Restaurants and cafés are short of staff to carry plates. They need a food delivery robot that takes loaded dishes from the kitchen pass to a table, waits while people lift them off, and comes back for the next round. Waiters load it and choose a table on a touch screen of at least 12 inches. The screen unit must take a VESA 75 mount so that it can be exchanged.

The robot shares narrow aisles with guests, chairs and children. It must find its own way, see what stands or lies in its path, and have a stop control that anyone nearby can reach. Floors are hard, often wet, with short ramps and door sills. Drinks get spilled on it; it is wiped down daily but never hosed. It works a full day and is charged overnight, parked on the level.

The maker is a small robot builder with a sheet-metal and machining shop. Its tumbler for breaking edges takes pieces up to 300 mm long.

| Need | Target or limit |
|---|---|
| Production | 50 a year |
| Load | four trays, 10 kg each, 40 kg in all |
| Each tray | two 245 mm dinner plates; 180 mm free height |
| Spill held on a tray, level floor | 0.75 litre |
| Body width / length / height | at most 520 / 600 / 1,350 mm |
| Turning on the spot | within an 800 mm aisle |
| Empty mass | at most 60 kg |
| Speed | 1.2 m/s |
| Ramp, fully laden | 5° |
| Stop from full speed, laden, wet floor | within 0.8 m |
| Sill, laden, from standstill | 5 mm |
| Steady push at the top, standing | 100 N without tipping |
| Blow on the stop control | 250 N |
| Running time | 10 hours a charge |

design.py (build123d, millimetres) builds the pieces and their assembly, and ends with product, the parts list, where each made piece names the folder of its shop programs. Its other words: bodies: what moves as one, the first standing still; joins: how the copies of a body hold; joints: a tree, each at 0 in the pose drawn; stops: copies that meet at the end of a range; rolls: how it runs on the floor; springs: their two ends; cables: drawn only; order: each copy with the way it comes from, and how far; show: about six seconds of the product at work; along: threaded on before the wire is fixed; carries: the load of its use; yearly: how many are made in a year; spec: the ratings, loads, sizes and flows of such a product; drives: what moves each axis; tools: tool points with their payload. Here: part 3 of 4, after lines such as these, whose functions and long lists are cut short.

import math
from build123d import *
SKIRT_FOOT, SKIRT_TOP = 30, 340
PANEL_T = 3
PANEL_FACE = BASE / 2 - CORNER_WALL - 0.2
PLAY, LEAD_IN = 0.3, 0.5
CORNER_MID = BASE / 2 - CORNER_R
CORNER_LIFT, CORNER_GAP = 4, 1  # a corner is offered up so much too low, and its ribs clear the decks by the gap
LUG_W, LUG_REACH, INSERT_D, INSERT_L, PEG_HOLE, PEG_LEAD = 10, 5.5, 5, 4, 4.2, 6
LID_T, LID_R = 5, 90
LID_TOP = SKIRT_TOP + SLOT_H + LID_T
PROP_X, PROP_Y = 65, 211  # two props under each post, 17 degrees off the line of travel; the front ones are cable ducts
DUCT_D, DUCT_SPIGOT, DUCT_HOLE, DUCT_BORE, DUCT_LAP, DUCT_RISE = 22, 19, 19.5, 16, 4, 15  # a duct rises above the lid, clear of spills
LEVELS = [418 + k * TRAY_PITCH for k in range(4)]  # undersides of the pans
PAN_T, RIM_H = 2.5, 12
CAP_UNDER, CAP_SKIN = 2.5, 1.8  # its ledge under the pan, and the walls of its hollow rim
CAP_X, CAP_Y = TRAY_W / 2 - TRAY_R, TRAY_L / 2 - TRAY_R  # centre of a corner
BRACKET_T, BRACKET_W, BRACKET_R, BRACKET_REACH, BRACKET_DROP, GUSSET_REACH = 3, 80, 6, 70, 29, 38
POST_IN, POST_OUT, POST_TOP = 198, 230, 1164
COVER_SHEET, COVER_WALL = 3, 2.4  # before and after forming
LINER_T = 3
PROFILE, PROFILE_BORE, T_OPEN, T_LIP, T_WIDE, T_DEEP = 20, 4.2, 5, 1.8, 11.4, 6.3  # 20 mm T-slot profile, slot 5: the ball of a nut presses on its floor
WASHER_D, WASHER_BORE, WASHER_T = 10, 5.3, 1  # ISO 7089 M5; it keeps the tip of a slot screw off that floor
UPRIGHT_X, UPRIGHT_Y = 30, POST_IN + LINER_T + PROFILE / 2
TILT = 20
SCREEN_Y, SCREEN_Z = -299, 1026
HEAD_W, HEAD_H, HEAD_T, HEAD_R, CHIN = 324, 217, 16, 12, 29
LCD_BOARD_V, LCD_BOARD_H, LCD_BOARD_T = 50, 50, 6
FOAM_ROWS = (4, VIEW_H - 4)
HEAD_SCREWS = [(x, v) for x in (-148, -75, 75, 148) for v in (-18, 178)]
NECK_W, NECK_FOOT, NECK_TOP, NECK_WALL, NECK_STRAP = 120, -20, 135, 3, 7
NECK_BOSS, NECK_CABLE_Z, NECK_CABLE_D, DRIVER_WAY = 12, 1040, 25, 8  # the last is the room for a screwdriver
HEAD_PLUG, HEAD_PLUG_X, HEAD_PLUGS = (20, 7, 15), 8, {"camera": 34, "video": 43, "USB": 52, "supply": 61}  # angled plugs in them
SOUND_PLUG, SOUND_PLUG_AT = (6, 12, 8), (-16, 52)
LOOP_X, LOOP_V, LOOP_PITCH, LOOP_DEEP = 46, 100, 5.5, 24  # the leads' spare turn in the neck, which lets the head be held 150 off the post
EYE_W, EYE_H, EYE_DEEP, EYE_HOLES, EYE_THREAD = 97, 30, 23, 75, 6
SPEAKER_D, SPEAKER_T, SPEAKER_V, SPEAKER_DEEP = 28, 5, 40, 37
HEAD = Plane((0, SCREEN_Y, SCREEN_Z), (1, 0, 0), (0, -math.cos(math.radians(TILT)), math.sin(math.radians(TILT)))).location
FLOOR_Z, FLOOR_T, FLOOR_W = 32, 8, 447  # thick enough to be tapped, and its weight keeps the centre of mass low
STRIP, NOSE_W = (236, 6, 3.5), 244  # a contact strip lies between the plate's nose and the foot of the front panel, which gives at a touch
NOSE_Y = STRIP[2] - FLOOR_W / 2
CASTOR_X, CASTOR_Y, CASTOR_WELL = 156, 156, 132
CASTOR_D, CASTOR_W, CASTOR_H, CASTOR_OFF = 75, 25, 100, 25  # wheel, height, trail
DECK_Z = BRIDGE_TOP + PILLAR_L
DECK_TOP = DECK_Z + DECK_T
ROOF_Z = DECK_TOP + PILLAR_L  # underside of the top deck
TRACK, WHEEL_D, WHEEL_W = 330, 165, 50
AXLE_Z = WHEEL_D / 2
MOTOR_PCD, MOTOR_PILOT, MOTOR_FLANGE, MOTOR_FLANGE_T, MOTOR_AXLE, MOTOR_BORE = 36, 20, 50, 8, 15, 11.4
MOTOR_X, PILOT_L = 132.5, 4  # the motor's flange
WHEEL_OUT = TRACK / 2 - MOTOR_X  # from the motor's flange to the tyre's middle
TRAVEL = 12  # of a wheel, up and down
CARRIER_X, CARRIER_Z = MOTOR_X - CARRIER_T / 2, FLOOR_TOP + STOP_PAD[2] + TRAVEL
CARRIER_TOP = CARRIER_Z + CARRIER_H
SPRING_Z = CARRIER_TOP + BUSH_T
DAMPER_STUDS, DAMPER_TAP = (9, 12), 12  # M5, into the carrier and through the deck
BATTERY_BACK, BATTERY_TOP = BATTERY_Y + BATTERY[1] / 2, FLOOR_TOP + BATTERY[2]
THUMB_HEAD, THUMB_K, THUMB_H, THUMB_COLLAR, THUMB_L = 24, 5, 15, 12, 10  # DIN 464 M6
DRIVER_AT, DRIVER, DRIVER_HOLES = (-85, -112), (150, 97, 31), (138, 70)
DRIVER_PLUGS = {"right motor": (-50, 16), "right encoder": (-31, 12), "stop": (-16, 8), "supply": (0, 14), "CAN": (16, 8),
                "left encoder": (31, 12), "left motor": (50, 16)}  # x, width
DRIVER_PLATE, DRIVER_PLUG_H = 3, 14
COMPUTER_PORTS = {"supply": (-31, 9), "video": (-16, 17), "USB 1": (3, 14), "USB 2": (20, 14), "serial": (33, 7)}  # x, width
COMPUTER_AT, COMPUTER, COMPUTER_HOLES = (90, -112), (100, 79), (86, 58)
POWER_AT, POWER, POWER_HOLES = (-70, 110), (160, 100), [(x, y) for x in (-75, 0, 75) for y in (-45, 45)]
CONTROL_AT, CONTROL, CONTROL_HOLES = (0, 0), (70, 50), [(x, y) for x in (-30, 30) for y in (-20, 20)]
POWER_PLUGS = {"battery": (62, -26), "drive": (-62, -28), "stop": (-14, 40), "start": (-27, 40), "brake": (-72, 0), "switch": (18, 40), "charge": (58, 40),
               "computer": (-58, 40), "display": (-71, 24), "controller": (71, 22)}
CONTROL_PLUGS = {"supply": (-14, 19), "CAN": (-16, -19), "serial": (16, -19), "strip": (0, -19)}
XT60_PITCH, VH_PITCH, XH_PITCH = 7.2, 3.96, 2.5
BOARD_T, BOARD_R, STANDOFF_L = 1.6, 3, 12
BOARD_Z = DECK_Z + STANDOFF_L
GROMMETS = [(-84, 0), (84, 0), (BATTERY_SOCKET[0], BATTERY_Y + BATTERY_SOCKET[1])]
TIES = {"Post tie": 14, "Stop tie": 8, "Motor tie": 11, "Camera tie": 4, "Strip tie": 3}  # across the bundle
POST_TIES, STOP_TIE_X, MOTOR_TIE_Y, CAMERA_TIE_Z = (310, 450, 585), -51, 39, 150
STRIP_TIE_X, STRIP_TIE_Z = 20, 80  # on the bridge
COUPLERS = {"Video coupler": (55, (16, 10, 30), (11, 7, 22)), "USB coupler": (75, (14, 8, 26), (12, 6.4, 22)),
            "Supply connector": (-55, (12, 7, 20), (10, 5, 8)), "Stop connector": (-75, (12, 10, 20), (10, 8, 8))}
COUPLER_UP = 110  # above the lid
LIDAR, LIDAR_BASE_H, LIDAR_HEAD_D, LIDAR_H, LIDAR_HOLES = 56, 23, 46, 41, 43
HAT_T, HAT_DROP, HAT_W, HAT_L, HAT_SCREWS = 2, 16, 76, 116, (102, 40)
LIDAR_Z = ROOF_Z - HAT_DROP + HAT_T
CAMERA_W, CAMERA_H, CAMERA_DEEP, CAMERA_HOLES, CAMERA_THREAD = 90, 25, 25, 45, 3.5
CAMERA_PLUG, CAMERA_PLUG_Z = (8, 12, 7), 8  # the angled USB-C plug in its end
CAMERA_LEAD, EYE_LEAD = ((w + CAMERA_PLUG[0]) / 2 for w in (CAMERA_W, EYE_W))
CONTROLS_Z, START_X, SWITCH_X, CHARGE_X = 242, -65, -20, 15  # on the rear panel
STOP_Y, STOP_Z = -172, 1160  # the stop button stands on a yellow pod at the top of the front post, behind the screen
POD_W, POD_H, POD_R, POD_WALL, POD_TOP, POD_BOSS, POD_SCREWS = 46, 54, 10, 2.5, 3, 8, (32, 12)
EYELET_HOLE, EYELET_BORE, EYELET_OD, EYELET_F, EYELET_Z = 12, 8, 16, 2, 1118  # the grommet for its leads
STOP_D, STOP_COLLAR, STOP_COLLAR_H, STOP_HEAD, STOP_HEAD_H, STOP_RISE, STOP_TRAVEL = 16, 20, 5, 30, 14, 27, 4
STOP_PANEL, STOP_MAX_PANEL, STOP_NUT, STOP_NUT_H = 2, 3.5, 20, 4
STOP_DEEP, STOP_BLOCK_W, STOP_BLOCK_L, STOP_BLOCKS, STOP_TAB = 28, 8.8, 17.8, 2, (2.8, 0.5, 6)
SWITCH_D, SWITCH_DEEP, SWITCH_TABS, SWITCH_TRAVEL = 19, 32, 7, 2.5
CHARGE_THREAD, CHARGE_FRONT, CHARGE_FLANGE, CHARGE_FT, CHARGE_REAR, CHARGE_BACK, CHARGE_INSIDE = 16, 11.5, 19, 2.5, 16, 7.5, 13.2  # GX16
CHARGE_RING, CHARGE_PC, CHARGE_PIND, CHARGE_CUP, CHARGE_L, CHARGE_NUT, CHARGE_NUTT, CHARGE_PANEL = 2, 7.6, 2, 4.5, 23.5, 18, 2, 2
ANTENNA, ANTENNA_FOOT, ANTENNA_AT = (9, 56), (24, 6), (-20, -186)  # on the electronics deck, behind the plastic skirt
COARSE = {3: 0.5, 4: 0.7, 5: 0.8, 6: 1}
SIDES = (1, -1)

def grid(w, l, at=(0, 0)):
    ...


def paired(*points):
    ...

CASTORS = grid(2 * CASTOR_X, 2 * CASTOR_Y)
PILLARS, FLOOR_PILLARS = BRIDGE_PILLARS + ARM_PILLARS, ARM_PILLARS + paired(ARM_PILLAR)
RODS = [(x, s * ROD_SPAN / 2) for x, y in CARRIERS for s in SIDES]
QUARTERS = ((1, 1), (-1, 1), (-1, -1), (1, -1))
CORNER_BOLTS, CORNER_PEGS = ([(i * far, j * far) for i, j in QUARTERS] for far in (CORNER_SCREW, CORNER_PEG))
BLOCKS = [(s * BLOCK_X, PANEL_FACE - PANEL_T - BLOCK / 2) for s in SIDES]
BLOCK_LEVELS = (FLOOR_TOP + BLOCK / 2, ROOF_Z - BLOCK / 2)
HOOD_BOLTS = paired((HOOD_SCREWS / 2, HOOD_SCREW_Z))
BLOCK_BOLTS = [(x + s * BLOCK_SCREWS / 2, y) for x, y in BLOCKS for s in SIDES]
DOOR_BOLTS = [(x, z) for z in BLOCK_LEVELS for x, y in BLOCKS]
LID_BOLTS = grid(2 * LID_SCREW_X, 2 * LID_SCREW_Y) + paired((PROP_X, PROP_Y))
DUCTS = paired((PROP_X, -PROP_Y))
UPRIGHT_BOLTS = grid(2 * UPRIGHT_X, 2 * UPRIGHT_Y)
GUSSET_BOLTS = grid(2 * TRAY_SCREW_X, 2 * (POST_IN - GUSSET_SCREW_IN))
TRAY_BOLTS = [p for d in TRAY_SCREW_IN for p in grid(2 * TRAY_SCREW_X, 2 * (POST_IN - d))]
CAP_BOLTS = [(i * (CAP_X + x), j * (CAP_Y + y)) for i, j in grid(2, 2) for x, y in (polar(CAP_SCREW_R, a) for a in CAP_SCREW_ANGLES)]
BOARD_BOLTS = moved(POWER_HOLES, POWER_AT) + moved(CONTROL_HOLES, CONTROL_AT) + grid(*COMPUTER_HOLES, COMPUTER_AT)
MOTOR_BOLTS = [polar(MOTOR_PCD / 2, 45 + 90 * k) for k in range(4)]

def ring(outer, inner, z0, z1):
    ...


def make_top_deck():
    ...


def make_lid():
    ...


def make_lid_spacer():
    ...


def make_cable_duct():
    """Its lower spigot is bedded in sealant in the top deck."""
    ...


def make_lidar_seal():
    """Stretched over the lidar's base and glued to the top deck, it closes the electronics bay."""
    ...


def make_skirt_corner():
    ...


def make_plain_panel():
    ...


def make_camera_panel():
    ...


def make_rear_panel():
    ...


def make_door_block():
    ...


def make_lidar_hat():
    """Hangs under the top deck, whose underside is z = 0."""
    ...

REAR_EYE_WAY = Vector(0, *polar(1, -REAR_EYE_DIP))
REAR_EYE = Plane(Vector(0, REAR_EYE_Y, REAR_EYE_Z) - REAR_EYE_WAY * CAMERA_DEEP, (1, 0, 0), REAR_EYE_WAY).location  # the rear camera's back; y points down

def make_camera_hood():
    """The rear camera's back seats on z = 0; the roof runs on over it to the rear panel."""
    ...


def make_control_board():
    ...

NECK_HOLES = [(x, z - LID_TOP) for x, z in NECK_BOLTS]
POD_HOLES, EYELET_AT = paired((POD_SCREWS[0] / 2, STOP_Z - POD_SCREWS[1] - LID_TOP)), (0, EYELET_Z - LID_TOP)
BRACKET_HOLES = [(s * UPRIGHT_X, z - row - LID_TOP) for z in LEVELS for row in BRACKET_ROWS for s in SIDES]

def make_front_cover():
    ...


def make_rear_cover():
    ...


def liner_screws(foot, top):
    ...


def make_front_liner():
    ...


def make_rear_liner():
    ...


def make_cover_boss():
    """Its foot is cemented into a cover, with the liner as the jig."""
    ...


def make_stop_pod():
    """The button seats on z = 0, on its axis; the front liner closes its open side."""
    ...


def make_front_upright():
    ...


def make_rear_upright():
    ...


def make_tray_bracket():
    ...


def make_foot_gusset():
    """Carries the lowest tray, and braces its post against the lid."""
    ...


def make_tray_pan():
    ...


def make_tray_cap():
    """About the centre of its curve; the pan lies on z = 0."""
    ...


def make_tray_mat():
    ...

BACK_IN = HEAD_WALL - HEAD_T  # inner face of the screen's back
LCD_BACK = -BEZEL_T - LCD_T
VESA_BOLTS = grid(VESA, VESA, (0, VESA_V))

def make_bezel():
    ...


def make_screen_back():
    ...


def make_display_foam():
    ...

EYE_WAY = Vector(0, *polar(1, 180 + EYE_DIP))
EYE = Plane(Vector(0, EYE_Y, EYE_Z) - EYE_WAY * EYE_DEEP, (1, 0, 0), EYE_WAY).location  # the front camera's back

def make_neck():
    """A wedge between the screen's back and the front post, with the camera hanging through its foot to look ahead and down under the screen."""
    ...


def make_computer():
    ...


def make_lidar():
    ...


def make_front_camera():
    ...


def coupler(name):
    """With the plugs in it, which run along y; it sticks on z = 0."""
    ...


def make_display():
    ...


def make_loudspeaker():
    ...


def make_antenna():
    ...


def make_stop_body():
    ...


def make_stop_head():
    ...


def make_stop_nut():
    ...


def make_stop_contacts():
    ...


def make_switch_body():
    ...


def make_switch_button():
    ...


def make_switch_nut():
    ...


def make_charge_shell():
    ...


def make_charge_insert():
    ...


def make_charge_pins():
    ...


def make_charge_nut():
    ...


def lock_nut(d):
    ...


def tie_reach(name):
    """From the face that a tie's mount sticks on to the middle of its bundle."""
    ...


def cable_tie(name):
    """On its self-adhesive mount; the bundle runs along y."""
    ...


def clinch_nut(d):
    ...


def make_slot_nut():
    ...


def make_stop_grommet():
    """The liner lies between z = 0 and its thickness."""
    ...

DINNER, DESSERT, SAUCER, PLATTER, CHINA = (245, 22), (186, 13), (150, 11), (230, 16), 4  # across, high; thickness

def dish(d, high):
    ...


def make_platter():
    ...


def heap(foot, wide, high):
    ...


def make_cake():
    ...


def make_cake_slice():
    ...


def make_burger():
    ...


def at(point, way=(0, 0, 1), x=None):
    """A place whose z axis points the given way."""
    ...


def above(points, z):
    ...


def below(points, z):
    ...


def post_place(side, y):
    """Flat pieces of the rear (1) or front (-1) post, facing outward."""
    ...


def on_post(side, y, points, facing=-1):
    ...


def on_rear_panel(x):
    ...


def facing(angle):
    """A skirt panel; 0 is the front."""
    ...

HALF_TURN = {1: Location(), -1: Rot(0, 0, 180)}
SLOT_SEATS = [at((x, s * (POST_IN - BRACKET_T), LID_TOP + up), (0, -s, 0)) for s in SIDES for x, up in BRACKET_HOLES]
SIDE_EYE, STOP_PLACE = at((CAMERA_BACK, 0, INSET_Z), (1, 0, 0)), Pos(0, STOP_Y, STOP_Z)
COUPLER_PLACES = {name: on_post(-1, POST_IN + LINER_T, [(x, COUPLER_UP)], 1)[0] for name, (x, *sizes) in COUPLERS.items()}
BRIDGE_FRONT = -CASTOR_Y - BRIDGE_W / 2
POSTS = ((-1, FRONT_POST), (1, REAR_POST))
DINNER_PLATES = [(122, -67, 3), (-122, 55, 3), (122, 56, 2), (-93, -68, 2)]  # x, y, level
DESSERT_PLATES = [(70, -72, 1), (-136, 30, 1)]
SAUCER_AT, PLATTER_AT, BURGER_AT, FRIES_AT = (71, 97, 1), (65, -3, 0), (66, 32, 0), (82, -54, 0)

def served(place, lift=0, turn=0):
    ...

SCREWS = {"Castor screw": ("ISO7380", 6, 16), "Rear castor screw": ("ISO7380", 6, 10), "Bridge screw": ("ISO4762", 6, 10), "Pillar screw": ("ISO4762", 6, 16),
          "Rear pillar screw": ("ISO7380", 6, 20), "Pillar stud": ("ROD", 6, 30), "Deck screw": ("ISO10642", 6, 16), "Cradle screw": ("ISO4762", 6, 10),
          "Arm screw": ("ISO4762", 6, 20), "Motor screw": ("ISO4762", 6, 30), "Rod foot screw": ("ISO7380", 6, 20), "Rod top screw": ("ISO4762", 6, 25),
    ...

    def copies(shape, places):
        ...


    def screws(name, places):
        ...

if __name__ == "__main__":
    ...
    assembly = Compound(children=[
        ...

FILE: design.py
        Pos(*CONTROL_AT, BOARD_Z) * make_control_board(),  # Control board-1
        Pos(*COMPUTER_AT, BOARD_Z) * make_computer(),  # Computer-1
        Pos(*ANTENNA_AT, DECK_TOP) * make_antenna(),  # Antenna-1
        *screws("Board screw", above(BOARD_BOLTS, BOARD_Z + BOARD_T)),  # Board screw
        *copies(make_skirt_corner(), [Rot(0, 0, 90 * k) * Location((CORNER_MID, CORNER_MID, 0), 45) for k in range(4)]),  # Skirt corner
        *copies(ring(INSERT_D, 4, -INSERT_L, 0), above(CORNER_BOLTS, ROOF_Z)),  # Corner insert
        *screws("Corner screw", above(CORNER_BOLTS, SKIRT_TOP)),  # Corner screw
        *screws("Corner peg", above(CORNER_PEGS, DECK_TOP)),  # Corner peg
        *copies(make_plain_panel(), [facing(0), facing(270)]),  # Plain panel
        facing(90) * make_camera_panel(),  # Camera panel-1
        at((PANEL_FACE - PANEL_T, CAMERA_LEAD, CAMERA_TIE_Z), (-1, 0, 0)) * cable_tie("Camera tie"),  # Camera tie-1
        *copies(make_door_block(), [place for z in BLOCK_LEVELS for place in above(BLOCKS, z)]),  # Door block
        *screws("Block screw", below(BLOCK_BOLTS, FLOOR_Z) + above(BLOCK_BOLTS, SKIRT_TOP)),  # Block screw
        facing(180) * make_rear_panel(),  # Rear panel-1
        *screws("Door screw", [at((x, PANEL_FACE, z), (0, 1, 0)) for x, z in DOOR_BOLTS]),  # Door screw
        REAR_EYE * make_camera_hood(),  # Camera hood-1
        *screws("Hood screw", [at((x, PANEL_FACE, z), (0, 1, 0)) for x, z in HOOD_BOLTS]),  # Hood screw
        STOP_PLACE * make_stop_pod(),  # Stop pod-1
        *screws("Pod screw", on_post(-1, POST_IN + LINER_T, POD_HOLES, 1)),  # Pod screw
        on_post(-1, POST_IN, [EYELET_AT], 1)[0] * make_stop_grommet(),  # Stop grommet-1
        STOP_PLACE * make_stop_body(),  # Stop body-1
        STOP_PLACE * make_stop_head(),  # Stop head-1
        STOP_PLACE * Pos(0, 0, STOP_PANEL - POD_TOP) * make_stop_nut(),  # Stop nut-1
        STOP_PLACE * make_stop_contacts(),  # Stop contacts-1
        on_rear_panel(SWITCH_X) * make_switch_body(),  # Switch body-1
        on_rear_panel(SWITCH_X) * make_switch_button(),  # Switch button-1
        on_rear_panel(SWITCH_X) * Pos(0, 0, -PANEL_T - 3) * make_switch_nut(),  # Switch nut-1
        on_rear_panel(START_X) * make_switch_body(),  # Start body-1
        on_rear_panel(START_X) * make_switch_button(),  # Start button-1
        on_rear_panel(START_X) * Pos(0, 0, -PANEL_T - 3) * make_switch_nut(),  # Start nut-1
        on_rear_panel(CHARGE_X) * Pos(0, 0, -PANEL_T) * make_charge_shell(),  # Charge shell-1
        on_rear_panel(CHARGE_X) * Pos(0, 0, -PANEL_T) * make_charge_insert(),  # Charge insert-1
        on_rear_panel(CHARGE_X) * Pos(0, 0, -PANEL_T) * make_charge_pins(),  # Charge pins-1
        on_rear_panel(CHARGE_X) * Pos(0, 0, -CHARGE_PANEL) * make_charge_nut(),  # Charge nut-1
        Pos(0, 0, ROOF_Z) * make_top_deck(),  # Top deck-1
        *screws("Deck screw", above(PILLARS, SKIRT_TOP)),  # Deck screw
        *copies(clinch_nut(5), below(LID_BOLTS, ROOF_Z)),  # Lid nut
        Pos(0, 0, ROOF_Z) * make_lidar_hat(),  # Lidar hat-1
        *screws("Hat screw", below(grid(*HAT_SCREWS), ROOF_Z - HAT_T)),  # Hat screw
        Pos(0, 0, LIDAR_Z) * make_lidar(),  # Lidar-1
        Pos(0, 0, SKIRT_TOP) * make_lidar_seal(),  # Lidar seal-1
        *copies(make_lid_spacer(), above(LID_BOLTS, SKIRT_TOP)),  # Lid spacer
        *copies(make_cable_duct(), above(DUCTS, SKIRT_TOP)),  # Cable duct
        Pos(0, 0, LID_TOP - LID_T) * make_lid(),  # Lid-1
        *screws("Lid screw", above(LID_BOLTS, LID_TOP)),  # Lid screw
        *copies(make_front_upright(), above(UPRIGHT_BOLTS[2:], LID_TOP)),  # Front upright
        Pos(0, UPRIGHT_Y, LID_TOP) * make_rear_upright(),  # Rear upright-1
        *screws("Upright screw", below(UPRIGHT_BOLTS, LID_TOP - LID_T)),  # Upright screw
        post_place(-1, POST_IN) * make_front_liner(),  # Front liner-1
        post_place(1, POST_IN) * make_rear_liner(),  # Rear liner-1
        *copies(cable_tie("Post tie"), on_post(-1, POST_IN + LINER_T, [(0, up) for up in POST_TIES], 1)),  # Post tie
        *copies(cable_tie("Stop tie"), on_post(-1, POST_IN + LINER_T, [(STOP_TIE_X, up) for up in POST_TIES], 1)),  # Stop tie
        COUPLER_PLACES["Video coupler"] * coupler("Video coupler"),  # Video coupler-1
        COUPLER_PLACES["USB coupler"] * coupler("USB coupler"),  # USB coupler-1
        COUPLER_PLACES["Supply connector"] * coupler("Supply connector"),  # Supply connector-1
        COUPLER_PLACES["Stop connector"] * coupler("Stop connector"),  # Stop connector-1
        *copies(make_slot_nut(), [at((x, s * (POST_IN + LINER_T + T_LIP), LID_TOP + up), (0, -s, 0), (0, 0, 1)) for s in SIDES for x, up in BRACKET_HOLES]),  # Slot nut
        *copies(make_foot_gusset(), [HALF_TURN[s] * Pos(0, POST_IN, LEVELS[0]) for s in SIDES]),  # Foot gusset
        *screws("Gusset screw", below(GUSSET_BOLTS, LID_TOP - LID_T)),  # Gusset screw
        *copies(lock_nut(5), above(GUSSET_BOLTS, LID_TOP + BRACKET_T)),  # Gusset nut
        *copies(make_tray_bracket(), [HALF_TURN[s] * Pos(0, POST_IN, z) for z in LEVELS[1:] for s in SIDES]),  # Tray bracket
        *copies(ring(WASHER_D, WASHER_BORE, 0, WASHER_T), SLOT_SEATS),  # Slot washer
        *screws("Slot screw", [place * Pos(0, 0, WASHER_T) for place in SLOT_SEATS]),  # Slot screw
        *copies(make_tray_pan(), [Pos(0, 0, z) for z in LEVELS]),  # Tray pan
        *copies(make_tray_cap(), [Location((x, y, z), a) for z in LEVELS for (x, y), a in zip(grid(2 * CAP_X, 2 * CAP_Y), (0, 90, 270, 180))]),  # Tray cap
        *screws("Cap screw", [place for z in LEVELS for place in below(CAP_BOLTS, z - CAP_UNDER)]),  # Cap screw
        *screws("Tray screw", [place for z in LEVELS for place in above(TRAY_BOLTS, z + PAN_T)]),  # Tray screw
        *copies(make_tray_mat(), [Pos(0, 0, z + PAN_T) for z in LEVELS]),  # Tray mat
        post_place(-1, POST_IN) * make_front_cover(),  # Front cover-1
        post_place(1, POST_IN + LINER_T + PLAY) * make_rear_cover(),  # Rear cover-1

        *copies(make_cover_boss(), [place for s, post in POSTS for place in on_post(s, POST_OUT - COVER_WALL, liner_screws(*post[:2]))]),  # Cover boss
        *screws("Cover screw", [place for s, post in POSTS for place in on_post(s, POST_IN, liner_screws(*post[:2]))]),  # Cover screw
        HEAD * make_bezel(),  # Bezel-1
        HEAD * make_display(),  # Display-1
        *copies(make_display_foam(), [HEAD * Pos(0, v, BACK_IN) for v in FOAM_ROWS]),  # Display foam
        HEAD * Pos(0, 0, -HEAD_T) * make_screen_back(),  # Screen back-1
        *screws("Bezel screw", [HEAD * place for place in below(HEAD_SCREWS, -HEAD_T)]),  # Bezel screw
        *copies(clinch_nut(4), [HEAD * place for place in above(VESA_BOLTS, BACK_IN)]),  # VESA nut
        HEAD * make_neck(),  # Neck-1
        EYE * make_front_camera(),  # Front camera-1
        *screws("Eye screw", [EYE * place for place in below(paired((EYE_HOLES / 2, 0)), -NECK_WALL)]),  # Eye screw
        *screws("VESA screw", [HEAD * place for place in below(VESA_BOLTS, -HEAD_T - NECK_WALL)]),  # VESA screw
        *copies(make_loudspeaker(), [HEAD * at((s * (NECK_W / 2 - NECK_WALL), SPEAKER_V, -SPEAKER_DEEP), (-s, 0, 0)) for s in SIDES]),  # Loudspeaker
        *copies(ring(6, 5, -8, 0), on_post(-1, UPRIGHT_Y + PROFILE / 2, NECK_HOLES)),  # Neck insert
        *screws("Neck screw", on_post(-1, POST_IN, NECK_HOLES)),  # Neck screw
        *copies(dish(*DINNER), [served(p) for p in DINNER_PLATES]),  # Dinner plate
        *copies(dish(*DESSERT), [served(p) for p in DESSERT_PLATES]),  # Dessert plate
        served(SAUCER_AT) * dish(*SAUCER),  # Saucer-1
        served(PLATTER_AT, turn=20) * make_platter(),  # Platter-1
        *copies(heap(140, 190, 48), [served(p, CHINA) for p in DINNER_PLATES[::2]]),  # Pasta
        *copies(heap(140, 200, 40), [served(p, CHINA) for p in DINNER_PLATES[1::2]]),  # Pizza
        served(SAUCER_AT, CHINA) * make_cake(),  # Cake-1
        *copies(make_cake_slice(), [served(p, CHINA, -20) for p in DESSERT_PLATES]),  # Cake slice
        served(BURGER_AT, CHINA) * make_burger(),  # Burger-1
        served(FRIES_AT, CHINA) * heap(62, 70, 34),  # Fries-1
    ])


def made(name, material, finish, **more):
    return {name: {"folder": name.lower().replace(" ", "_"), "material": material, "finish": finish, **more}}


def bought(name, kind, material, finish, grams, **more):
    return {name: {"bought": kind, "material": material, "finish": finish, "grams": grams, **more}}


def thread(d, start, end, male=False, pitch=None):
    return {"male": male, "d": d, "pitch": pitch or COARSE[d], "from": list(start), "to": list(end)}


def tapped(d, points, z0, z1):
    return [thread(d, (x, y, z0), (x, y, z1)) for x, y in points]


def some(name, *numbers):
    return [f"{name}-{n}" for n in numbers]


def span(name, first, last):
    return some(name, *range(first, last + 1))


STEEL, SHEET_AL, BAR_AL = "mild steel S235", "aluminium 5052-H32", "aluminium 6061-T6"
BLACK, MATT, WHITE = "#161616 plastic", "#161616 paint", "#f2f2f2 plastic"
HUB_MOTOR = "6.5 inch brushless hub motor 24 V 5 N m 180 rpm, 27 slots, 30 poles N35SH, two 6002-2RS bearings, encoder 4096"
CASTOR = "swivel castor, top plate 60 x 60 with holes 48 x 48, 75 x 25 polyurethane, height 100, trail 25, 75 kg"
STOP = "emergency stop button 16 mm, 30 mm head, twist release, 2 NC"
SWITCH, START = "latching push switch 19 mm, 36 V 5 A", "momentary push switch 19 mm, 36 V 5 A"
DAMPER = "hydraulic damper 15 x 6, stroke 30, 500 N s/m both ways, M5 studs, with bump rubber"
SOCKET = "GX aviation connector, 16 mm panel socket, 2 pins, 125 V, 7 A"

PIECES = {
    **made("Bottom plate", STEEL, "black paint"), **made("Castor bridge", STEEL, "black paint"), **made("Pillar", BAR_AL, "aluminium"),
    **made("Rear pillar", BAR_AL, "aluminium"), **made("Castor pillar", BAR_AL, "aluminium"), **made("Wheel carrier", BAR_AL, "aluminium"),
    **made("Guide rod", "stainless steel 303", "stainless steel"), **made("Wheel spring", "spring steel", "zinc steel"),
    **made("Castor arm", STEEL, "black paint"), **made("Stop pad", "rubber NBR", "black rubber"), **made("Battery pad", "foam", "dark grey foam"),
    **made("Battery cradle", SHEET_AL, "aluminium"), **made("Battery strap", STEEL, "black paint"), **made("Door block", BAR_AL, "aluminium"),
    **made("Camera shoe", SHEET_AL, "aluminium"), **made("Camera hood", "PA12", BLACK), **made("Electronics deck", SHEET_AL, "aluminium"),
    **made("Power board", "FR4", "green"), **made("Control board", "FR4", "green"),
    **made("Skirt corner", "ABS", BLACK), **made("Plain panel", "ABS", BLACK), **made("Camera panel", "ABS", BLACK), **made("Rear panel", SHEET_AL, MATT),
    **made("Top deck", SHEET_AL, MATT), **made("Lidar hat", SHEET_AL, "aluminium"), **made("Lid spacer", BAR_AL, MATT),
    **made("Cable duct", BAR_AL, MATT), **made("Lidar seal", "rubber NBR", "black rubber"), **made("Lid", SHEET_AL, MATT),
    **made("Front upright", "aluminium 6063-T6", "aluminium"), **made("Rear upright", "aluminium 6063-T6", "aluminium"),
    **made("Front liner", SHEET_AL, MATT), **made("Rear liner", SHEET_AL, MATT), **made("Foot gusset", STEEL, MATT), **made("Tray bracket", STEEL, MATT),
    **made("Tray pan", SHEET_AL, MATT), **made("Tray cap", "ABS", BLACK), **made("Tray mat", "silicone", "#1c1c1c rubber"),
    **made("Front cover", "ABS", WHITE), **made("Rear cover", "ABS", WHITE), **made("Cover boss", "ABS", WHITE), **made("Stop pod", "PA12", "yellow plastic"),
    **made("Bezel", "PA12", BLACK), **made("Screen back", SHEET_AL, MATT), **made("Neck", "PA12", BLACK), **made("Display foam", "foam", "dark grey foam"),
    **bought("Motor axle", HUB_MOTOR, "steel", "zinc steel", 290, threads=tapped(6, MOTOR_BOLTS, 0, MOTOR_FLANGE_T)),
    **bought("Motor stator", HUB_MOTOR, "electrical steel", "steel", 640), **bought("Motor winding", HUB_MOTOR, "copper", "copper", 250),
    **bought("Motor encoder", HUB_MOTOR, "FR4", "green plastic", 10), **bought("Motor inner ring", HUB_MOTOR, "bearing steel", "steel", 10),
    **bought("Motor outer ring", HUB_MOTOR, "bearing steel", "steel", 20), **bought("Motor hub", HUB_MOTOR, "aluminium", "aluminium", 110),
    **bought("Motor cover", HUB_MOTOR, "aluminium", "aluminium", 100), **bought("Motor magnets", HUB_MOTOR, "neodymium", "nickel", 145),
    **bought("Motor back iron", HUB_MOTOR, "mild steel", "zinc steel", 405), **bought("Tyre", HUB_MOTOR, "rubber", "black rubber", 440),
    **bought("Castor plate", CASTOR, "zinc steel", "zinc steel", 125), **bought("Castor fork", CASTOR, "zinc steel", "zinc steel", 190),
    **bought("Castor wheel", CASTOR, "TPU", "grey", 87),
    **bought("Damper body", DAMPER, "steel", "black paint", 52, threads=[thread(5, (0, 0, DECK_Z - CARRIER_TOP), (0, 0, DECK_Z - CARRIER_TOP + DAMPER_STUDS[1]), True)]),
    **bought("Damper rod", DAMPER, "steel", "chrome", 14, threads=[thread(5, (0, 0, 0), (0, 0, -DAMPER_STUDS[0]), True)]), **bought("Damper buffer", DAMPER, "rubber", "black rubber", 1),
    **bought("Battery", "lithium-ion battery pack 7S6P 25.2 V 21 Ah with 30 A protection board, thermistor, XT60 socket and handle", "lithium-ion cells in a plastic case", "blue plastic", 2600),
    **bought("Motor driver", "dual hub motor servo driver 24 V, 2 x 15 A, CAN, stop input, dynamic brake", "aluminium", "dark grey paint", 430),
    **bought("Computer", "single-board Linux computer 12 V 15 W with heat sink, fan and Wi-Fi", "FR4", "dark grey plastic", 180),
    **bought("Lidar", "360 degree lidar sensor 12 m, USB 5 V 1.2 W", "PC", "black plastic", 110, threads=tapped(3, grid(LIDAR_HOLES, LIDAR_HOLES), 0, 6)),
    **bought("Depth camera", "stereo depth camera 90 x 25 x 25, view 87 x 58 degrees, USB 5 V 2 W, with angled plug", "aluminium", "#77777a paint", 72, threads=tapped(3, grid(CAMERA_HOLES, 0)[:2], 0, CAMERA_THREAD)),
    **bought("Front camera", "wide-angle stereo depth camera 97 x 30 x 23, view 127 x 80 degrees, USB 5 V 3 W, with angled plug", "aluminium", "dark grey paint", 91,
             threads=tapped(4, paired((EYE_HOLES / 2, 0)), 0, EYE_THREAD)),
    **bought("Contact strip", "miniature safety edge 6 x 3.5, 236 long, self-adhesive, closes at 15 N, 8k2 end resistor", "TPE", "black rubber", 6),
    **bought("Video coupler", "micro-HDMI coupler with its two plugs, on a self-adhesive pad", "PVC", "black plastic", 12),
    **bought("USB coupler", "USB-C coupler with its two plugs, on a self-adhesive pad", "PVC", "black plastic", 10),
    **bought("Supply connector", "latching wire-to-wire connector, 2 poles, 3 mm pitch, 5 A, on a self-adhesive pad", "PA6", "black plastic", 2),
    **bought("Stop connector", "latching wire-to-wire connector, 4 poles, 3 mm pitch, 5 A, on a self-adhesive pad", "PA6", "black plastic", 3),
    **bought("Display", "13.3 inch touch display 12 V 8 W with video, sound and USB hub board", "glass", "#e6e6e8 plastic", 520),
    **bought("Loudspeaker", "loudspeaker 28 x 5, 8 ohm 2 W, with adhesive gasket", "steel", "black plastic", 6),
    **bought("Antenna", "Wi-Fi stub antenna on a self-adhesive foot, with coaxial lead", "ABS", "black plastic", 9),
    **bought("Stop body", STOP, "pa6", "black plastic", 5, threads=[thread(STOP_D, (0, 0, -9.5), (0, 0, -0.5), True, 1)]),
    **bought("Stop head", STOP, "pa6", "red plastic", 6), **bought("Stop contacts", STOP, "pa6", "grey plastic", 5),
    **bought("Stop nut", STOP, "pa6", "grey plastic", 1.5, threads=[thread(STOP_D, (0, 0, -STOP_PANEL - STOP_NUT_H), (0, 0, -STOP_PANEL), False, 1)]),
    **bought("Stop grommet", "rubber grommet for a 12 mm hole, 12 x 8, 3 mm panel", "rubber", "black rubber", 1.03, flexible=True),
    **{piece: entry for name, kind in (("Switch", SWITCH), ("Start", START)) for piece, entry in {
        **bought(f"{name} body", kind, "stainless steel", "stainless steel", 16, threads=[thread(SWITCH_D, (0, 0, -14), (0, 0, -0.5), True, 1)]),
        **bought(f"{name} button", kind, "stainless steel", "stainless steel", 3),
        **bought(f"{name} nut", kind, "brass", "nickel", 3, threads=[thread(SWITCH_D, (0, 0, 0), (0, 0, 3), False, 1)])}.items()},
    **bought("Charge shell", SOCKET, "zinc alloy, nickel plated", "nickel", 9.6, threads=[thread(CHARGE_THREAD, (0, 0, 0), (0, 0, CHARGE_FRONT), True, 1)]),
    **bought("Charge insert", SOCKET, "phenolic", "black plastic", 1.2), **bought("Charge pins", SOCKET, "brass, silver plated", "brass", 0.91),
    **bought("Charge nut", SOCKET, "brass, nickel plated", "nickel", 1.4, threads=[thread(CHARGE_THREAD, (0, 0, CHARGE_PANEL), (0, 0, CHARGE_PANEL + CHARGE_NUTT), False, 1)]),
    **bought("Bush", "flanged plain bush 12 x 14 x 12, flange 20, plastic", "filled pa6 with solid lubricant", "dark grey plastic", 0.94),
    **bought("Slot nut", "T-slot nut for profile, slot 5, M5, drop-in with ball, steel", "mild steel", "zinc steel", 2.2, threads=[thread(5, (0, 0, 0.8), (0, 0, -3.7))]),
    **bought("Grommet", "nylon snap bushing for a 25 mm hole, bore 22, 4 mm panel", "PA6", "black plastic", 1.4, flexible=True),
    **{name: {"bought": "cable tie 2.5 x 100 on a self-adhesive mount 19 x 19", "material": "PA6", "finish": "black plastic", "grams": 1} for name in TIES},
    **bought("Thumb screw", "knurled thumb screw M6 x 10, with collar, head 24 x 15, nylon locking patch", "stainless steel 303", "stainless steel", 28,
             threads=[thread(6, (0, 0, 0), (0, 0, -THUMB_L), True)]),
    **{name: {"bought": f"{kind} {'M' * (kind != 'TAPPING')}{d}x{length}"} for name, (kind, d, length) in SCREWS.items()},
    "Castor nut": {"bought": "ISO7040 M6"}, "Gusset nut": {"bought": "ISO7040 M5"}, "Damper nut": {"bought": "ISO7040 M5"},
    "Slot washer": {"bought": "ISO7089 M5"}, "Lid nut": {"bought": "CLINCH M5"}, "Driver nut": {"bought": "CLINCH M4"},
    "Standoff": {"bought": "STANDOFF M3x12"}, "Corner insert": {"bought": f"INSERT M4x{INSERT_L}"}, "VESA nut": {"bought": "CLINCH M4"}, "Neck insert": {"bought": "INSERT M5x8"},
    **bought("Dinner plate", "dinner plate 245", "porcelain", "white", 520, prop=True), **bought("Dessert plate", "dessert plate 186", "porcelain", "white", 270, prop=True),
    **bought("Saucer", "side plate 150", "porcelain", "white", 170, prop=True), **bought("Platter", "square plate 230", "porcelain", "white", 480, prop=True),
    **bought("Pasta", "serving of pasta", "food", "#c99a5b plastic", 350, prop=True), **bought("Pizza", "small pizza", "food", "#b5704a plastic", 300, prop=True),
    **bought("Cake", "small chocolate cake", "food", "#40241a plastic", 200, prop=True), **bought("Cake slice", "slice of layer cake", "food", "#7a4a32 plastic", 110, prop=True),
    **bought("Burger", "hamburger", "food", "#a3622d plastic", 250, prop=True), **bought("Fries", "serving of fries", "food", "#b9761f plastic", 60, prop=True),
}

# ---------------------------------------------------------------- what moves

DRIVES = {"left": (1, 1), "right": (2, -1)}  # copy, side
CASTOR_NAMES = ("rear left", "rear right", "front left", "front right")
HUB_FIXED, HUB_TURNING = ("Motor axle", "Motor stator", "Motor winding", "Motor encoder"), ("Motor hub", "Motor cover", "Motor back iron", "Motor magnets", "Tyre")
BODIES, JOINTS, STOPS, WHEELS = {"frame": ["Bottom plate-1"]}, [], [], []
SPRINGS = [{"copy": f"Wheel spring-{n}", "from": ["frame", [x, y, DECK_Z]], "to": [f"{'left' if x > 0 else 'right'} carrier", [x, y, SPRING_Z]]} for n, (x, y) in enumerate(RODS, 1)]


def each(n, *names):
    return [f"{name}-{n}" for name in names]


def share(name, n, count, skip=0):
    """The n-th lot of so many copies."""
    return span(name, skip + (n - 1) * count + 1, skip + n * count)


for side, (n, s) in DRIVES.items():
    BODIES[f"{side} carrier"] = [*each(n, "Wheel carrier", "Damper rod", "Damper buffer", *HUB_FIXED), *share("Bush", n, 4), *share("Motor inner ring", n, 2), *share("Motor screw", n, 4)]
    BODIES[f"{side} wheel"] = [*each(n, *HUB_TURNING), *share("Motor outer ring", n, 2)]
    JOINTS += [{"name": f"{side} suspension", "type": "slide", "on": "frame", "moves": f"{side} carrier", "at": [s * CARRIER_X, 0, AXLE_Z], "axis": [0, 0, 1],
                "range": [-TRAVEL, TRAVEL], "holds_by": "load"},  # the floor holds it up against its springs
               {"name": f"{side} wheel", "type": "hinge", "on": f"{side} carrier", "moves": f"{side} wheel", "at": [s * TRACK / 2, 0, AXLE_Z], "axis": [1, 0, 0]}]
    STOPS += [{"joint": f"{side} suspension", "at": -TRAVEL, "between": [f"Wheel carrier-{n}", share("Stop pad", n, 2)[0]]},
              {"joint": f"{side} suspension", "at": TRAVEL, "between": each(n, "Damper buffer", "Damper body")}]
    WHEELS.append([f"{side} wheel", f"Tyre-{n}"])
for n, (name, (x, y)) in enumerate(zip(CASTOR_NAMES, CASTORS), 1):
    BODIES[f"{name} fork"], BODIES[f"{name} castor"] = each(n, "Castor fork"), each(n, "Castor wheel")
    JOINTS += [{"name": f"{name} swivel", "type": "hinge", "on": "frame", "moves": f"{name} fork", "at": [x, y, CASTOR_H], "axis": [0, 0, 1]},
               {"name": f"{name} castor", "type": "hinge", "on": f"{name} fork", "moves": f"{name} castor", "at": [x, y + CASTOR_OFF, CASTOR_D / 2], "axis": [1, 0, 0]}]
    WHEELS.append([f"{name} castor", f"Castor wheel-{n}"])
for name, copy, place, axis, stroke in (("stop button", "Stop head-1", [0, STOP_Y, STOP_Z], [0, 0, -1], STOP_TRAVEL),
                                        ("main switch", "Switch button-1", [SWITCH_X, PANEL_FACE, CONTROLS_Z], [0, -1, 0], SWITCH_TRAVEL),
                                        ("start button", "Start button-1", [START_X, PANEL_FACE, CONTROLS_Z], [0, -1, 0], SWITCH_TRAVEL)):
    BODIES[name] = [copy]  # their latches and springs are inside, and the stop's head is twisted to let go
    JOINTS.append({"name": name, "type": "slide", "on": "frame", "moves": name, "at": place, "axis": axis, "range": [0, stroke]})

# ---------------------------------------------------------------- what holds


def joined(copies, to, how):
    return [[copy, to, how] for copy in copies]


DISHES = {"Dinner plate-1": (DINNER_PLATES[0], "Pasta-1"), "Dinner plate-2": (DINNER_PLATES[1], "Pizza-1"), "Dinner plate-3": (DINNER_PLATES[2], "Pasta-2"),
          "Dinner plate-4": (DINNER_PLATES[3], "Pizza-2"), "Dessert plate-1": (DESSERT_PLATES[0], "Cake slice-1"), "Dessert plate-2": (DESSERT_PLATES[1], "Cake slice-2"),
          "Saucer-1": (SAUCER_AT, "Cake-1"), "Platter-1": (PLATTER_AT, "Fries-1", "Burger-1")}
LINER_TIES = span("Post tie", 1, len(POST_TIES)) + span("Stop tie", 1, len(POST_TIES)) + each(1, *COUPLERS)
JOINS = [
    *joined(span("Lid nut", 1, len(LID_BOLTS)), "Top deck-1", "press"), *joined(span("VESA nut", 1, 4), "Screen back-1", "press"),
    *joined(span("Driver nut", 1, 4) + span("Standoff", 1, len(BOARD_BOLTS)), "Electronics deck-1", "press"), *joined(span("Grommet", 1, 3), "Electronics deck-1", "snap"),
    *[join for n in (1, 2) for join in joined(share("Bush", n, 4), f"Wheel carrier-{n}", "press")],
    ["Stop grommet-1", "Front liner-1", "snap"],
    *joined(span("Neck insert", 1, 4), "Neck-1", "press"), *[[*each(n, "Corner insert", "Skirt corner"), "press"] for n in range(1, 5)],  # knurled, and melted in
    *joined(span("Cover boss", 1, 8), "Front cover-1", "glue"), *joined(span("Cover boss", 9, 16), "Rear cover-1", "glue"),
    *joined(["Lidar seal-1", *span("Cable duct", 1, 2)], "Top deck-1", "glue"),
    *joined(span("Loudspeaker", 1, 2), "Neck-1", "glue"), *joined(span("Display foam", 1, 2), "Screen back-1", "glue"),
    ["Battery pad-1", "Battery cradle-1", "glue"], *joined([*span("Stop pad", 1, 4), "Contact strip-1"], "Bottom plate-1", "glue"),
    ["Camera tie-1", "Camera panel-1", "glue"], ["Strip tie-1", "Castor bridge-1", "glue"],
    *joined([*span("Motor tie", 1, 2), "Antenna-1"], "Electronics deck-1", "glue"), *joined(LINER_TIES, "Front liner-1", "glue"),
    ["Charge insert-1", "Charge shell-1", "glue"],  # it comes locked in its shell
    *[[*each(n, "Tray mat", "Tray pan"), "rests"] for n in range(1, 5)],
    *[join for name, (place, *food) in DISHES.items() for join in [[name, f"Tray mat-{place[2] + 1}", "rests"], *joined(food, name, "rests")]],
]

# ---------------------------------------------------------------- cables

BEND = 3.4  # least radius, in diameters
RED, DARK, GREY, BLUE = "red rubber", "black rubber", "grey rubber", "blue rubber"


def cable(d, finish, *corners, moving=(None, 0)):
    """Straight runs between rounded corners; moving names the body that carries the first so many points."""
    points = [Vector(p) for p in corners]
    ways = [(b - a).normalized() for a, b in zip(points, points[1:])]
    run = [(points[0], ways[0])]
    for p, a, b in zip(points[1:], ways, ways[1:]):
        back = BEND * d * math.tan(math.radians(a.get_angle(b)) / 2)
        run += [(p - a * back, a), (p + b * back, b)]
    run.append((points[-1], ways[-1]))
    return {"d": d, "finish": finish, "through": [[moving[0] if k < moving[1] else "frame", [round(v, 2) for v in p], [round(v, 3) for v in way]] for k, (p, way) in enumerate(run)]}


def over(point, z):
    return point[0], point[1], z


def down_to(point, z):
    return over(point, z), point


def hop(a, b, z):
    return a, over(a, z), over(b, z), b


def power_plug(name, dx=0.0, dy=0.0):
    return POWER_AT[0] + POWER_PLUGS[name][0] + dx, POWER_AT[1] + POWER_PLUGS[name][1] + dy, BOARD_Z + BOARD_T


def control_plug(name):
    return CONTROL_AT[0] + CONTROL_PLUGS[name][0], CONTROL_AT[1] + CONTROL_PLUGS[name][1], BOARD_Z + BOARD_T


def driver_plug(name, dx=0.0):
    return DRIVER_AT[0] + DRIVER_PLUGS[name][0] + dx, DRIVER_AT[1] + DRIVER[1] / 2 - 6, DECK_TOP + DRIVER_PLATE + DRIVER_PLUG_H


def from_port(name, tier, z):
    """Out of the lower (0) or upper (1) socket of a computer port, and up to z."""
    x, y, high = COMPUTER_AT[0] + COMPUTER_PORTS[name][0], COMPUTER_AT[1] + COMPUTER[1] / 2 + 1, BOARD_Z + BOARD_T + 4 + 7 * tier
    return (x, y, high), (x, y + 26 - 7 * tier, high), (x, y + 26 - 7 * tier, z)


def coupler_end(name, way, dx=0.0, beyond=25):
    """The lower (-1) or upper (1) plug of a coupler, and a point straight beyond it."""
    x, (w, h, long), plug = COUPLERS[name]
    return [(x + dx, -POST_IN - LINER_T - h / 2, LID_TOP + COUPLER_UP + way * (long / 2 + plug[2] + more)) for more in (0, beyond)]


def to_coupler(name, z):
    """From z in the base up through a duct, as far as the foot of the post."""
    x = COUPLERS[name][0]
    duct_x = math.copysign(PROP_X, x)
    x = duct_x + math.copysign(DUCT_BORE / 5, x - duct_x)
    return (x, -CASTOR_Y, z), (x, -PROP_Y, z), (x, -PROP_Y, DUCT_TOP + 12), *reversed(coupler_end(name, -1, beyond=12))


def from_stop(block):
    """From a contact block through the liner, across the face of an upright and down its ties.
    It is threaded from inside the post, with the small receptacles that push onto the block's tabs."""
    x, tie_y, cross = block * 1.9, -POST_IN - LINER_T - tie_reach("Stop tie"), EYELET_Z - 30 - 4 * block
    post = [(x, GAP_Y, cross), (STOP_TIE_X + x, GAP_Y, cross - 30), (STOP_TIE_X + x, tie_y, cross - 80), (STOP_TIE_X + x, tie_y, LID_TOP + POST_TIES[0] - 20)]
    return (block * STOP_BLOCK_W / 2, STOP_Y, STOP_Z - STOP_DEEP), (x, STOP_Y, EYELET_Z), (x, GAP_Y, EYELET_Z), *post, *reversed(coupler_end("Stop connector", 1, x, 70))


def in_head(x, v, z):
    return tuple((HEAD * Pos(x, v, z)).position)


def to_display(plug):
    return in_head(HEAD_PLUG_X + HEAD_PLUG[0] / 2, HEAD_PLUGS[plug], -LOOP_DEEP)


def up_the_post(name, plug, turn, x, dy, cross):
    """From a coupler across the face of an upright, up three ties and through the cover; then once round inside the neck, as the turn-th lead from the outside, to its plug."""
    side, y = math.copysign(1, COUPLERS[name][0]), -POST_IN - LINER_T - tie_reach("Post tie") + dy
    top, wide, high = NECK_CABLE_Z + (turn - 1) * LOOP_PITCH, LOOP_X - turn * LOOP_PITCH, LOOP_V - turn * LOOP_PITCH
    low = (top - SCREEN_Z + LOOP_DEEP * math.sin(math.radians(TILT))) / math.cos(math.radians(TILT))
    loop = [in_head(u, v, -LOOP_DEEP) for u, v in ((x, low), (-wide, low), (-wide, high), (wide, high), (wide, HEAD_PLUGS[plug]))]
    face = [(side * (UPRIGHT_X + 18), GAP_Y, LID_TOP + cross), (side * (UPRIGHT_X - 18), GAP_Y, LID_TOP + cross + 25)]
    return *coupler_end(name, 1), *face, (x, y, LID_TOP + cross + 60), (x, y, top), *loop, to_display(plug)


def from_camera(place, long, lead=CAMERA_LEAD):
    """Out of a camera's angled plug."""
    return [tuple((place * Pos(lead, CAMERA_PLUG[1] / 2 + y, CAMERA_PLUG_Z)).position) for y in (0, long)]


def motor_lead(side, d, off, plug, z):
    """Out of the hollow axle, through a bow that gives the carrier its travel, to its tie under the deck."""
    s, x, tie = DRIVES[side][1], GROMMETS[1][0] + off, DECK_Z - tie_reach("Motor tie")
    bow = [(s * x, y, high) for y, high in ((0, AXLE_Z + off), (0, 120), (2 * MOTOR_TIE_Y, 165), (2 * MOTOR_TIE_Y, tie), (0, tie), (0, z))]
    return cable(d, DARK, (s * (MOTOR_X + WHEEL_OUT - 4), 0, AXLE_Z + off), *bow, *down_to(driver_plug(f"{side} {plug}"), z), moving=(f"{side} carrier", 4))


def door_lead(d, colour, start, loop, plug, z):
    """With a loop that lets the rear panel be drawn back until a hand reaches the plug."""
    return cable(d, colour, *start, *[(x, y, z) for x, y in loop], *down_to(plug, z))


def from_lug(x, y, z):
    return (x, y, CONTROLS_Z), (x, 180, CONTROLS_Z), (x, 170, z)


SWITCH_END, CHARGE_END = (PANEL_FACE - deep for deep in (SWITCH_DEEP, PANEL_T + CHARGE_BACK + CHARGE_CUP))
SIDE_EYE_X, STRIP_TIE_Y = PANEL_FACE - PANEL_T - tie_reach("Camera tie"), BRIDGE_FRONT - tie_reach("Strip tie")
GAP_Y, DUCT_TOP = (COVER_WALL - POST_OUT - UPRIGHT_Y - PROFILE / 2) / 2, LID_TOP + DUCT_RISE  # midway between the front uprights and their cover
POLES_OF_A_PAIR = ((1, RED), (-1, DARK))
CABLES = {
    "battery": [cable(4.5, colour, *hop((GROMMETS[2][0] - k * XT60_PITCH / 2, GROMMETS[2][1], BATTERY_TOP), power_plug("battery", dy=k * XT60_PITCH / 2), 272 - 2 * k)) for k, colour in POLES_OF_A_PAIR],
    "drive": [cable(4.5, colour, *hop(power_plug("drive", k * XT60_PITCH / 2), driver_plug("supply", k * XT60_PITCH / 2), 286)) for k, colour in POLES_OF_A_PAIR],
    "motors": [motor_lead(side, 6, -2.4, "motor", z) for side, z in zip(DRIVES, (266, 277))],
    "encoders": [motor_lead(side, 4.5, 3.1, "encoder", z) for side, z in zip(DRIVES, (276, 262))],
    "stop": [cable(5, GREY, *down_to(power_plug("stop"), 321)[::-1], (-110, 0, 321), *to_coupler("Stop connector", 321)), *[cable(3.5, GREY, *from_stop(block)) for block in SIDES]],
    "brake": [cable(3.5, GREY, *hop(power_plug("brake"), driver_plug("stop"), 296))],
    "start": [door_lead(2.2, GREY, from_lug(START_X + k * SWITCH_TABS / 2, SWITCH_END, 280 + 2 * k), [(START_X + k * SWITCH_TABS / 2, 105), (-90, 105)], power_plug("start", k * XH_PITCH / 2), 280 + 2 * k)
              for k in SIDES],
    "switch": [door_lead(2.2, RED, from_lug(SWITCH_X + k * SWITCH_TABS / 2, SWITCH_END, 308 + 2 * k), [(SWITCH_X + k * SWITCH_TABS / 2, 105), (-50, 105)], power_plug("switch", k * VH_PITCH), 308 + 2 * k)
               for k in SIDES],
    "charge": [door_lead(2.2, colour, from_lug(CHARGE_X + k * CHARGE_PC / 2, CHARGE_END, 294 - 2 * k), [(CHARGE_X + 15, 105), (-5, 105)], power_plug("charge", k * VH_PITCH / 2), 294 - 2 * k)
               for k, colour in POLES_OF_A_PAIR],
    "strip": [cable(2.5, DARK, *[(STRIP[0] / 2 - 6, NOSE_Y - STRIP[2] / 2, z) for z in (FLOOR_Z + (FLOOR_T + STRIP[1]) / 2, 58)],
                    *[(STRIP_TIE_X, y, z) for y, z in ((STRIP_TIE_Y, 58), (STRIP_TIE_Y, 110), (-PROP_Y, 180), (-PROP_Y, 272), (-80, 272))], *down_to(control_plug("strip"), 272))],
    "computer": [cable(4, DARK, *from_port("supply", 0, 306), *down_to(power_plug("computer"), 306))],
    "controller": [cable(4, GREY, *hop(power_plug("controller"), control_plug("supply"), 281))],
    "CAN": [cable(3.5, BLUE, *hop(control_plug("CAN"), driver_plug("CAN"), 286))],
    "serial": [cable(3.5, BLUE, *from_port("serial", 0, 285), (70, -20, 285), *down_to(control_plug("serial"), 285))],
    "lidar": [cable(3.5, DARK, *from_port("USB 1", 0, 316), (30, -45, 316), (0, -45, LIDAR_Z + 5), (0, -LIDAR / 2, LIDAR_Z + 5))],
    "side camera": [cable(4, DARK, *from_port("USB 2", 0, 306), (SIDE_EYE_X, CAMERA_LEAD, 306), (SIDE_EYE_X, CAMERA_LEAD, CAMERA_TIE_Z - 30), *reversed(from_camera(SIDE_EYE, 15)))],
    "rear camera": [cable(4, DARK, *from_port("USB 2", 1, 292), (160, 20, 292), (70, 80, 292), (130, 150, 292), *reversed(from_camera(REAR_EYE, 30)))],
    "display": [cable(4, DARK, power_plug("display"), over(power_plug("display"), 313), (-60, 0, 313), *to_coupler("Supply connector", 313)),
                cable(4, DARK, *up_the_post("Supply connector", "supply", 2, -3, 2.4, 195))],
    "video": [cable(5, DARK, *from_port("video", 1, 296), *to_coupler("Video coupler", 296)), cable(5, DARK, *up_the_post("Video coupler", "video", 0, 0, -3, 205))],
    "head USB": [cable(4, DARK, *from_port("USB 1", 1, 305), *to_coupler("USB coupler", 305)), cable(4, DARK, *up_the_post("USB coupler", "USB", 1, 3, 2.4, 230))],
    "front camera": [cable(3.5, DARK, *from_camera(EYE, 14, EYE_LEAD), *[in_head(32, v, -LOOP_DEEP) for v in (14, HEAD_PLUGS["camera"])], to_display("camera"))],
    "loudspeakers": [cable(2, RED, *[in_head(SOUND_PLUG_AT[0], SOUND_PLUG_AT[1] + 3 * s, z) for z in (LCD_BACK - LCD_BOARD_T - SOUND_PLUG[2], -SPEAKER_DEEP)],
                           in_head(s * (NECK_W / 2 - NECK_WALL - SPEAKER_T), SPEAKER_V, -SPEAKER_DEEP)) for s in SIDES],
    "antenna": [cable(1.2, GREY, *[(ANTENNA_AT[0] + ANTENNA_FOOT[0] / 2 + x, ANTENNA_AT[1], DECK_TOP + ANTENNA_FOOT[1] / 2) for x in (0, 15)], (30, -150, 262),
                      *down_to((COMPUTER_AT[0] - 32, COMPUTER_AT[1] - 10, BOARD_Z + BOARD_T + 8), 262))],
}

# ---------------------------------------------------------------- order of assembly

ABOVE, BELOW = (0, 0, 1), (0, 0, -1)
BEHIND, BEFORE = (tuple(round(v, 4) for v in Vector(in_head(0, 0, z)) - HEAD.position) for z in (-1, 1))
BEFORE_EYE, BEHIND_EYE, BEFORE_HOOD, BEHIND_HOOD = (tuple(round(s * v, 4) for v in way) for way in (EYE_WAY, REAR_EYE_WAY) for s in SIDES)


def put(copies, way=None, travel=0):
    return {"put": [copies] if isinstance(copies, str) else list(copies), **({"from": list(way), "travel": travel} if way else {})}


def led(copies, *moves):
    return {**put(copies), "path": [list(move) for move in moves]}


def built(name, *steps):
    return {"group": name, "steps": list(steps)}


def castor_steps(n, screws):
    return [put(each(n, "Castor plate", "Castor fork", "Castor wheel"), BELOW, 70), led(screws, (0, 0, -45), (0, -130, 0))]


def wheel_steps(n, s):
    motor, bushes = each(n, *HUB_FIXED, *HUB_TURNING) + share("Motor inner ring", n, 2) + share("Motor outer ring", n, 2), share("Bush", n, 4)
    return [built(f"wheel {n}", put(f"Wheel carrier-{n}"), put(bushes[::2], ABOVE, 20), put(bushes[1::2], BELOW, 20), put(motor, (s, 0, 0), 20), put(share("Motor screw", n, 4), (-s, 0, 0), 50),
                  put(each(n, "Damper body", "Damper rod", "Damper buffer"), ABOVE, 20)),
            put(f"@wheel {n}", ABOVE, 220), put(share("Wheel spring", n, 2), ABOVE, 100)]


def arm_steps(n):
    return [built(f"arm {n}", put(f"Castor arm-{n}"), *castor_steps(n, share("Rear castor screw", n, 4))), put(f"@arm {n}", ABOVE, 120)]


def post_steps(s, liner, n):
    """Each nut is pushed along its groove to a gauge, and its ball holds it there, also when a bracket is taken off."""
    inward = (0, -s, 0)

    def fastened(count, skip):
        return [put(share(name, n, count, skip), inward, 80) for name in ("Slot washer", "Slot screw")]

    return [put(share("Slot nut", n, 16), ABOVE, 780), put(liner, inward, 30), put(f"Foot gusset-{n}", inward, 30), *fastened(4, 12 * (n - 1)),
            put(share("Gusset screw", n, 2), BELOW, 20), led(share("Gusset nut", n, 2), (0, 0, 12), (0, -s * 60, 0)),
            put(some("Tray bracket", n, n + 2, n + 4), inward, 30), *fastened(12, 4 * n)]


def tray_steps(n):
    caps = [put(copy, BELOW, 30) for copy in share("Tray cap", n, 4)]
    return [built(f"tray {n}", put(f"Tray pan-{n}"), *caps, put(share("Cap screw", n, 8), BELOW, 20)), led(f"@tray {n}", (0, 0, 15), (480, 0, 0)),
            led(share("Tray screw", n, 8), (0, 0, 25), (280, 0, 0)), led(f"Tray mat-{n}", (0, 0, 20), (480, 0, 0))]


ORDER = [
    put("Bottom plate-1"), put(span("Stop pad", 1, 4), ABOVE, 20), put("Contact strip-1", (0, -1, 0), 20),
    built("bridge", put("Castor bridge-1"), put(span("Pillar", 1, 4), ABOVE, 20), put(span("Pillar screw", 1, 4), BELOW, 70),
          *castor_steps(3, span("Castor screw", 1, 4)), *castor_steps(4, span("Castor screw", 5, 8)), put(span("Castor nut", 1, 8), ABOVE, 20), put("Strip tie-1", (0, -1, 0), 30)),
    put("@bridge", ABOVE, 120), put(span("Bridge screw", 1, 4), ABOVE, 70),
    put(span("Guide rod", 1, 4), ABOVE, 30), put(span("Rod foot screw", 1, 4), BELOW, 25), *wheel_steps(1, 1), *wheel_steps(2, -1),
    put(span("Castor pillar", 1, 6), ABOVE, 30), put(span("Rear pillar screw", 1, 6), BELOW, 25), *arm_steps(1), *arm_steps(2), put(span("Arm screw", 1, 2), ABOVE, 30),

    put(span("Pillar stud", 9, 12), ABOVE, 30), put(span("Rear pillar", 1, 4), ABOVE, 30),
    built("cradle", put("Battery cradle-1"), put("Battery pad-1", (0, 1, 0), 60)), put("@cradle", ABOVE, 30), put(span("Cradle screw", 1, 2), ABOVE, 140),
    put(span("Door block", 1, 2), (0, 1, 0), 30), put(span("Block screw", 1, 4), BELOW, 25),
    built("side eye", put("Camera shoe-1"), put("Depth camera-1", (1, 0, 0), 30), put(span("Shoe screw", 1, 2), (-1, 0, 0), 15)),
    put("@side eye", ABOVE, 40), put(span("Bracket screw", 1, 2), ABOVE, 40),
    built("deck", put("Electronics deck-1"), put(span("Driver nut", 1, 4) + span("Motor tie", 1, 2), BELOW, 10), put(span("Standoff", 1, len(BOARD_BOLTS)), BELOW, 20),
          put(span("Grommet", 1, 3) + span("Corner peg", 1, 4), ABOVE, 15)),
    # With the carriers down on their pads the springs stand 9 above the rods: the top screws bite 12 deep before they draw the deck down.
    put("@deck", ABOVE, 30), put(span("Rod top screw", 1, 4), ABOVE, 35), put(span("Damper nut", 1, 2), ABOVE, 20), put(span("Pillar stud", 1, 8), ABOVE, 30), put(span("Pillar", 5, 12), ABOVE, 25),
    put("Motor driver-1", ABOVE, 120), put(span("Driver screw", 1, 4), ABOVE, 40),
    put(["Power board-1", "Control board-1", "Computer-1", "Antenna-1"], ABOVE, 120), put(span("Board screw", 1, len(BOARD_BOLTS)), ABOVE, 40),
    built("scanner", put("Lidar hat-1"), put("Lidar-1", ABOVE, 25), put(span("Sensor screw", 3, 6), BELOW, 15)),
    built("roof", put("Top deck-1"), put(span("Lid nut", 1, len(LID_BOLTS)), BELOW, 10), put("@scanner", BELOW, 45), put(span("Hat screw", 1, 4), BELOW, 25),
          put(["Lidar seal-1", *span("Cable duct", 1, 2)], ABOVE, 30), put(span("Door block", 3, 4), BELOW, 20), put(span("Block screw", 5, 8), ABOVE, 25)),
    put("@roof", ABOVE, 40), put(span("Deck screw", 1, 8), ABOVE, 25),
    # The skirt goes on from outside; each corner is then raised onto its peg. For service it comes off by its one screw, with a short key in the lidar's slot.
    built("side", put("Camera panel-1"), put("Camera tie-1", (-1, 0, 0), 15)),
    put("@side", (1, 0, 0), 30), put("Plain panel-1", (0, -1, 0), 30), put("Plain panel-2", (-1, 0, 0), 30),
    *[step for n, (i, j) in enumerate(QUARTERS, 1)
      for step in (built(f"corner {n}", put(f"Skirt corner-{n}"), put(f"Corner insert-{n}", ABOVE, 15)), led(f"@corner {n}", (0, 0, -CORNER_LIFT), (64 * i, 64 * j, 0)))],
    put(span("Corner screw", 1, 4), ABOVE, 20),
    put(span("Lid spacer", 1, len(LID_BOLTS)), ABOVE, 20),
    built("tower", put("Lid-1"), put([*span("Front upright", 1, 2), "Rear upright-1"], ABOVE, 20), put(span("Upright screw", 1, 4), BELOW, 30),
          *post_steps(1, "Rear liner-1", 1), *post_steps(-1, "Front liner-1", 2), put([*LINER_TIES, "Stop grommet-1"], (0, -1, 0), 35)),
    put("@tower", ABOVE, 30), put(span("Lid screw", 1, len(LID_BOLTS)), ABOVE, 55),
    built("pod", put("Stop pod-1"), put(["Stop body-1", "Stop head-1"], ABOVE, 20), led("Stop nut-1", (0, 0, -15), (0, -45, 0)), led("Stop contacts-1", (0, 0, -8), (0, -45, 0))),
    put("@pod", (0, 1, 0), 30), put(span("Pod screw", 1, 2), (0, -1, 0), 25),
    # The leads are joined at the foot of the open post, and the head's three are fed through the cover as it goes on.
    built("front cover", put("Front cover-1"), put(span("Cover boss", 1, 8), (0, 1, 0), 40)), put("@front cover", (0, -1, 0), 50), put(span("Cover screw", 1, 8), (0, 1, 0), 25),
    built("rear cover", put("Rear cover-1"), put(span("Cover boss", 9, 16), (0, -1, 0), 40)), put("@rear cover", (0, 1, 0), 50), put(span("Cover screw", 9, 16), (0, -1, 0), 25),
    built("screen back", put("Screen back-1"), put(span("VESA nut", 1, 4) + span("Display foam", 1, 2), BEFORE, 15)),
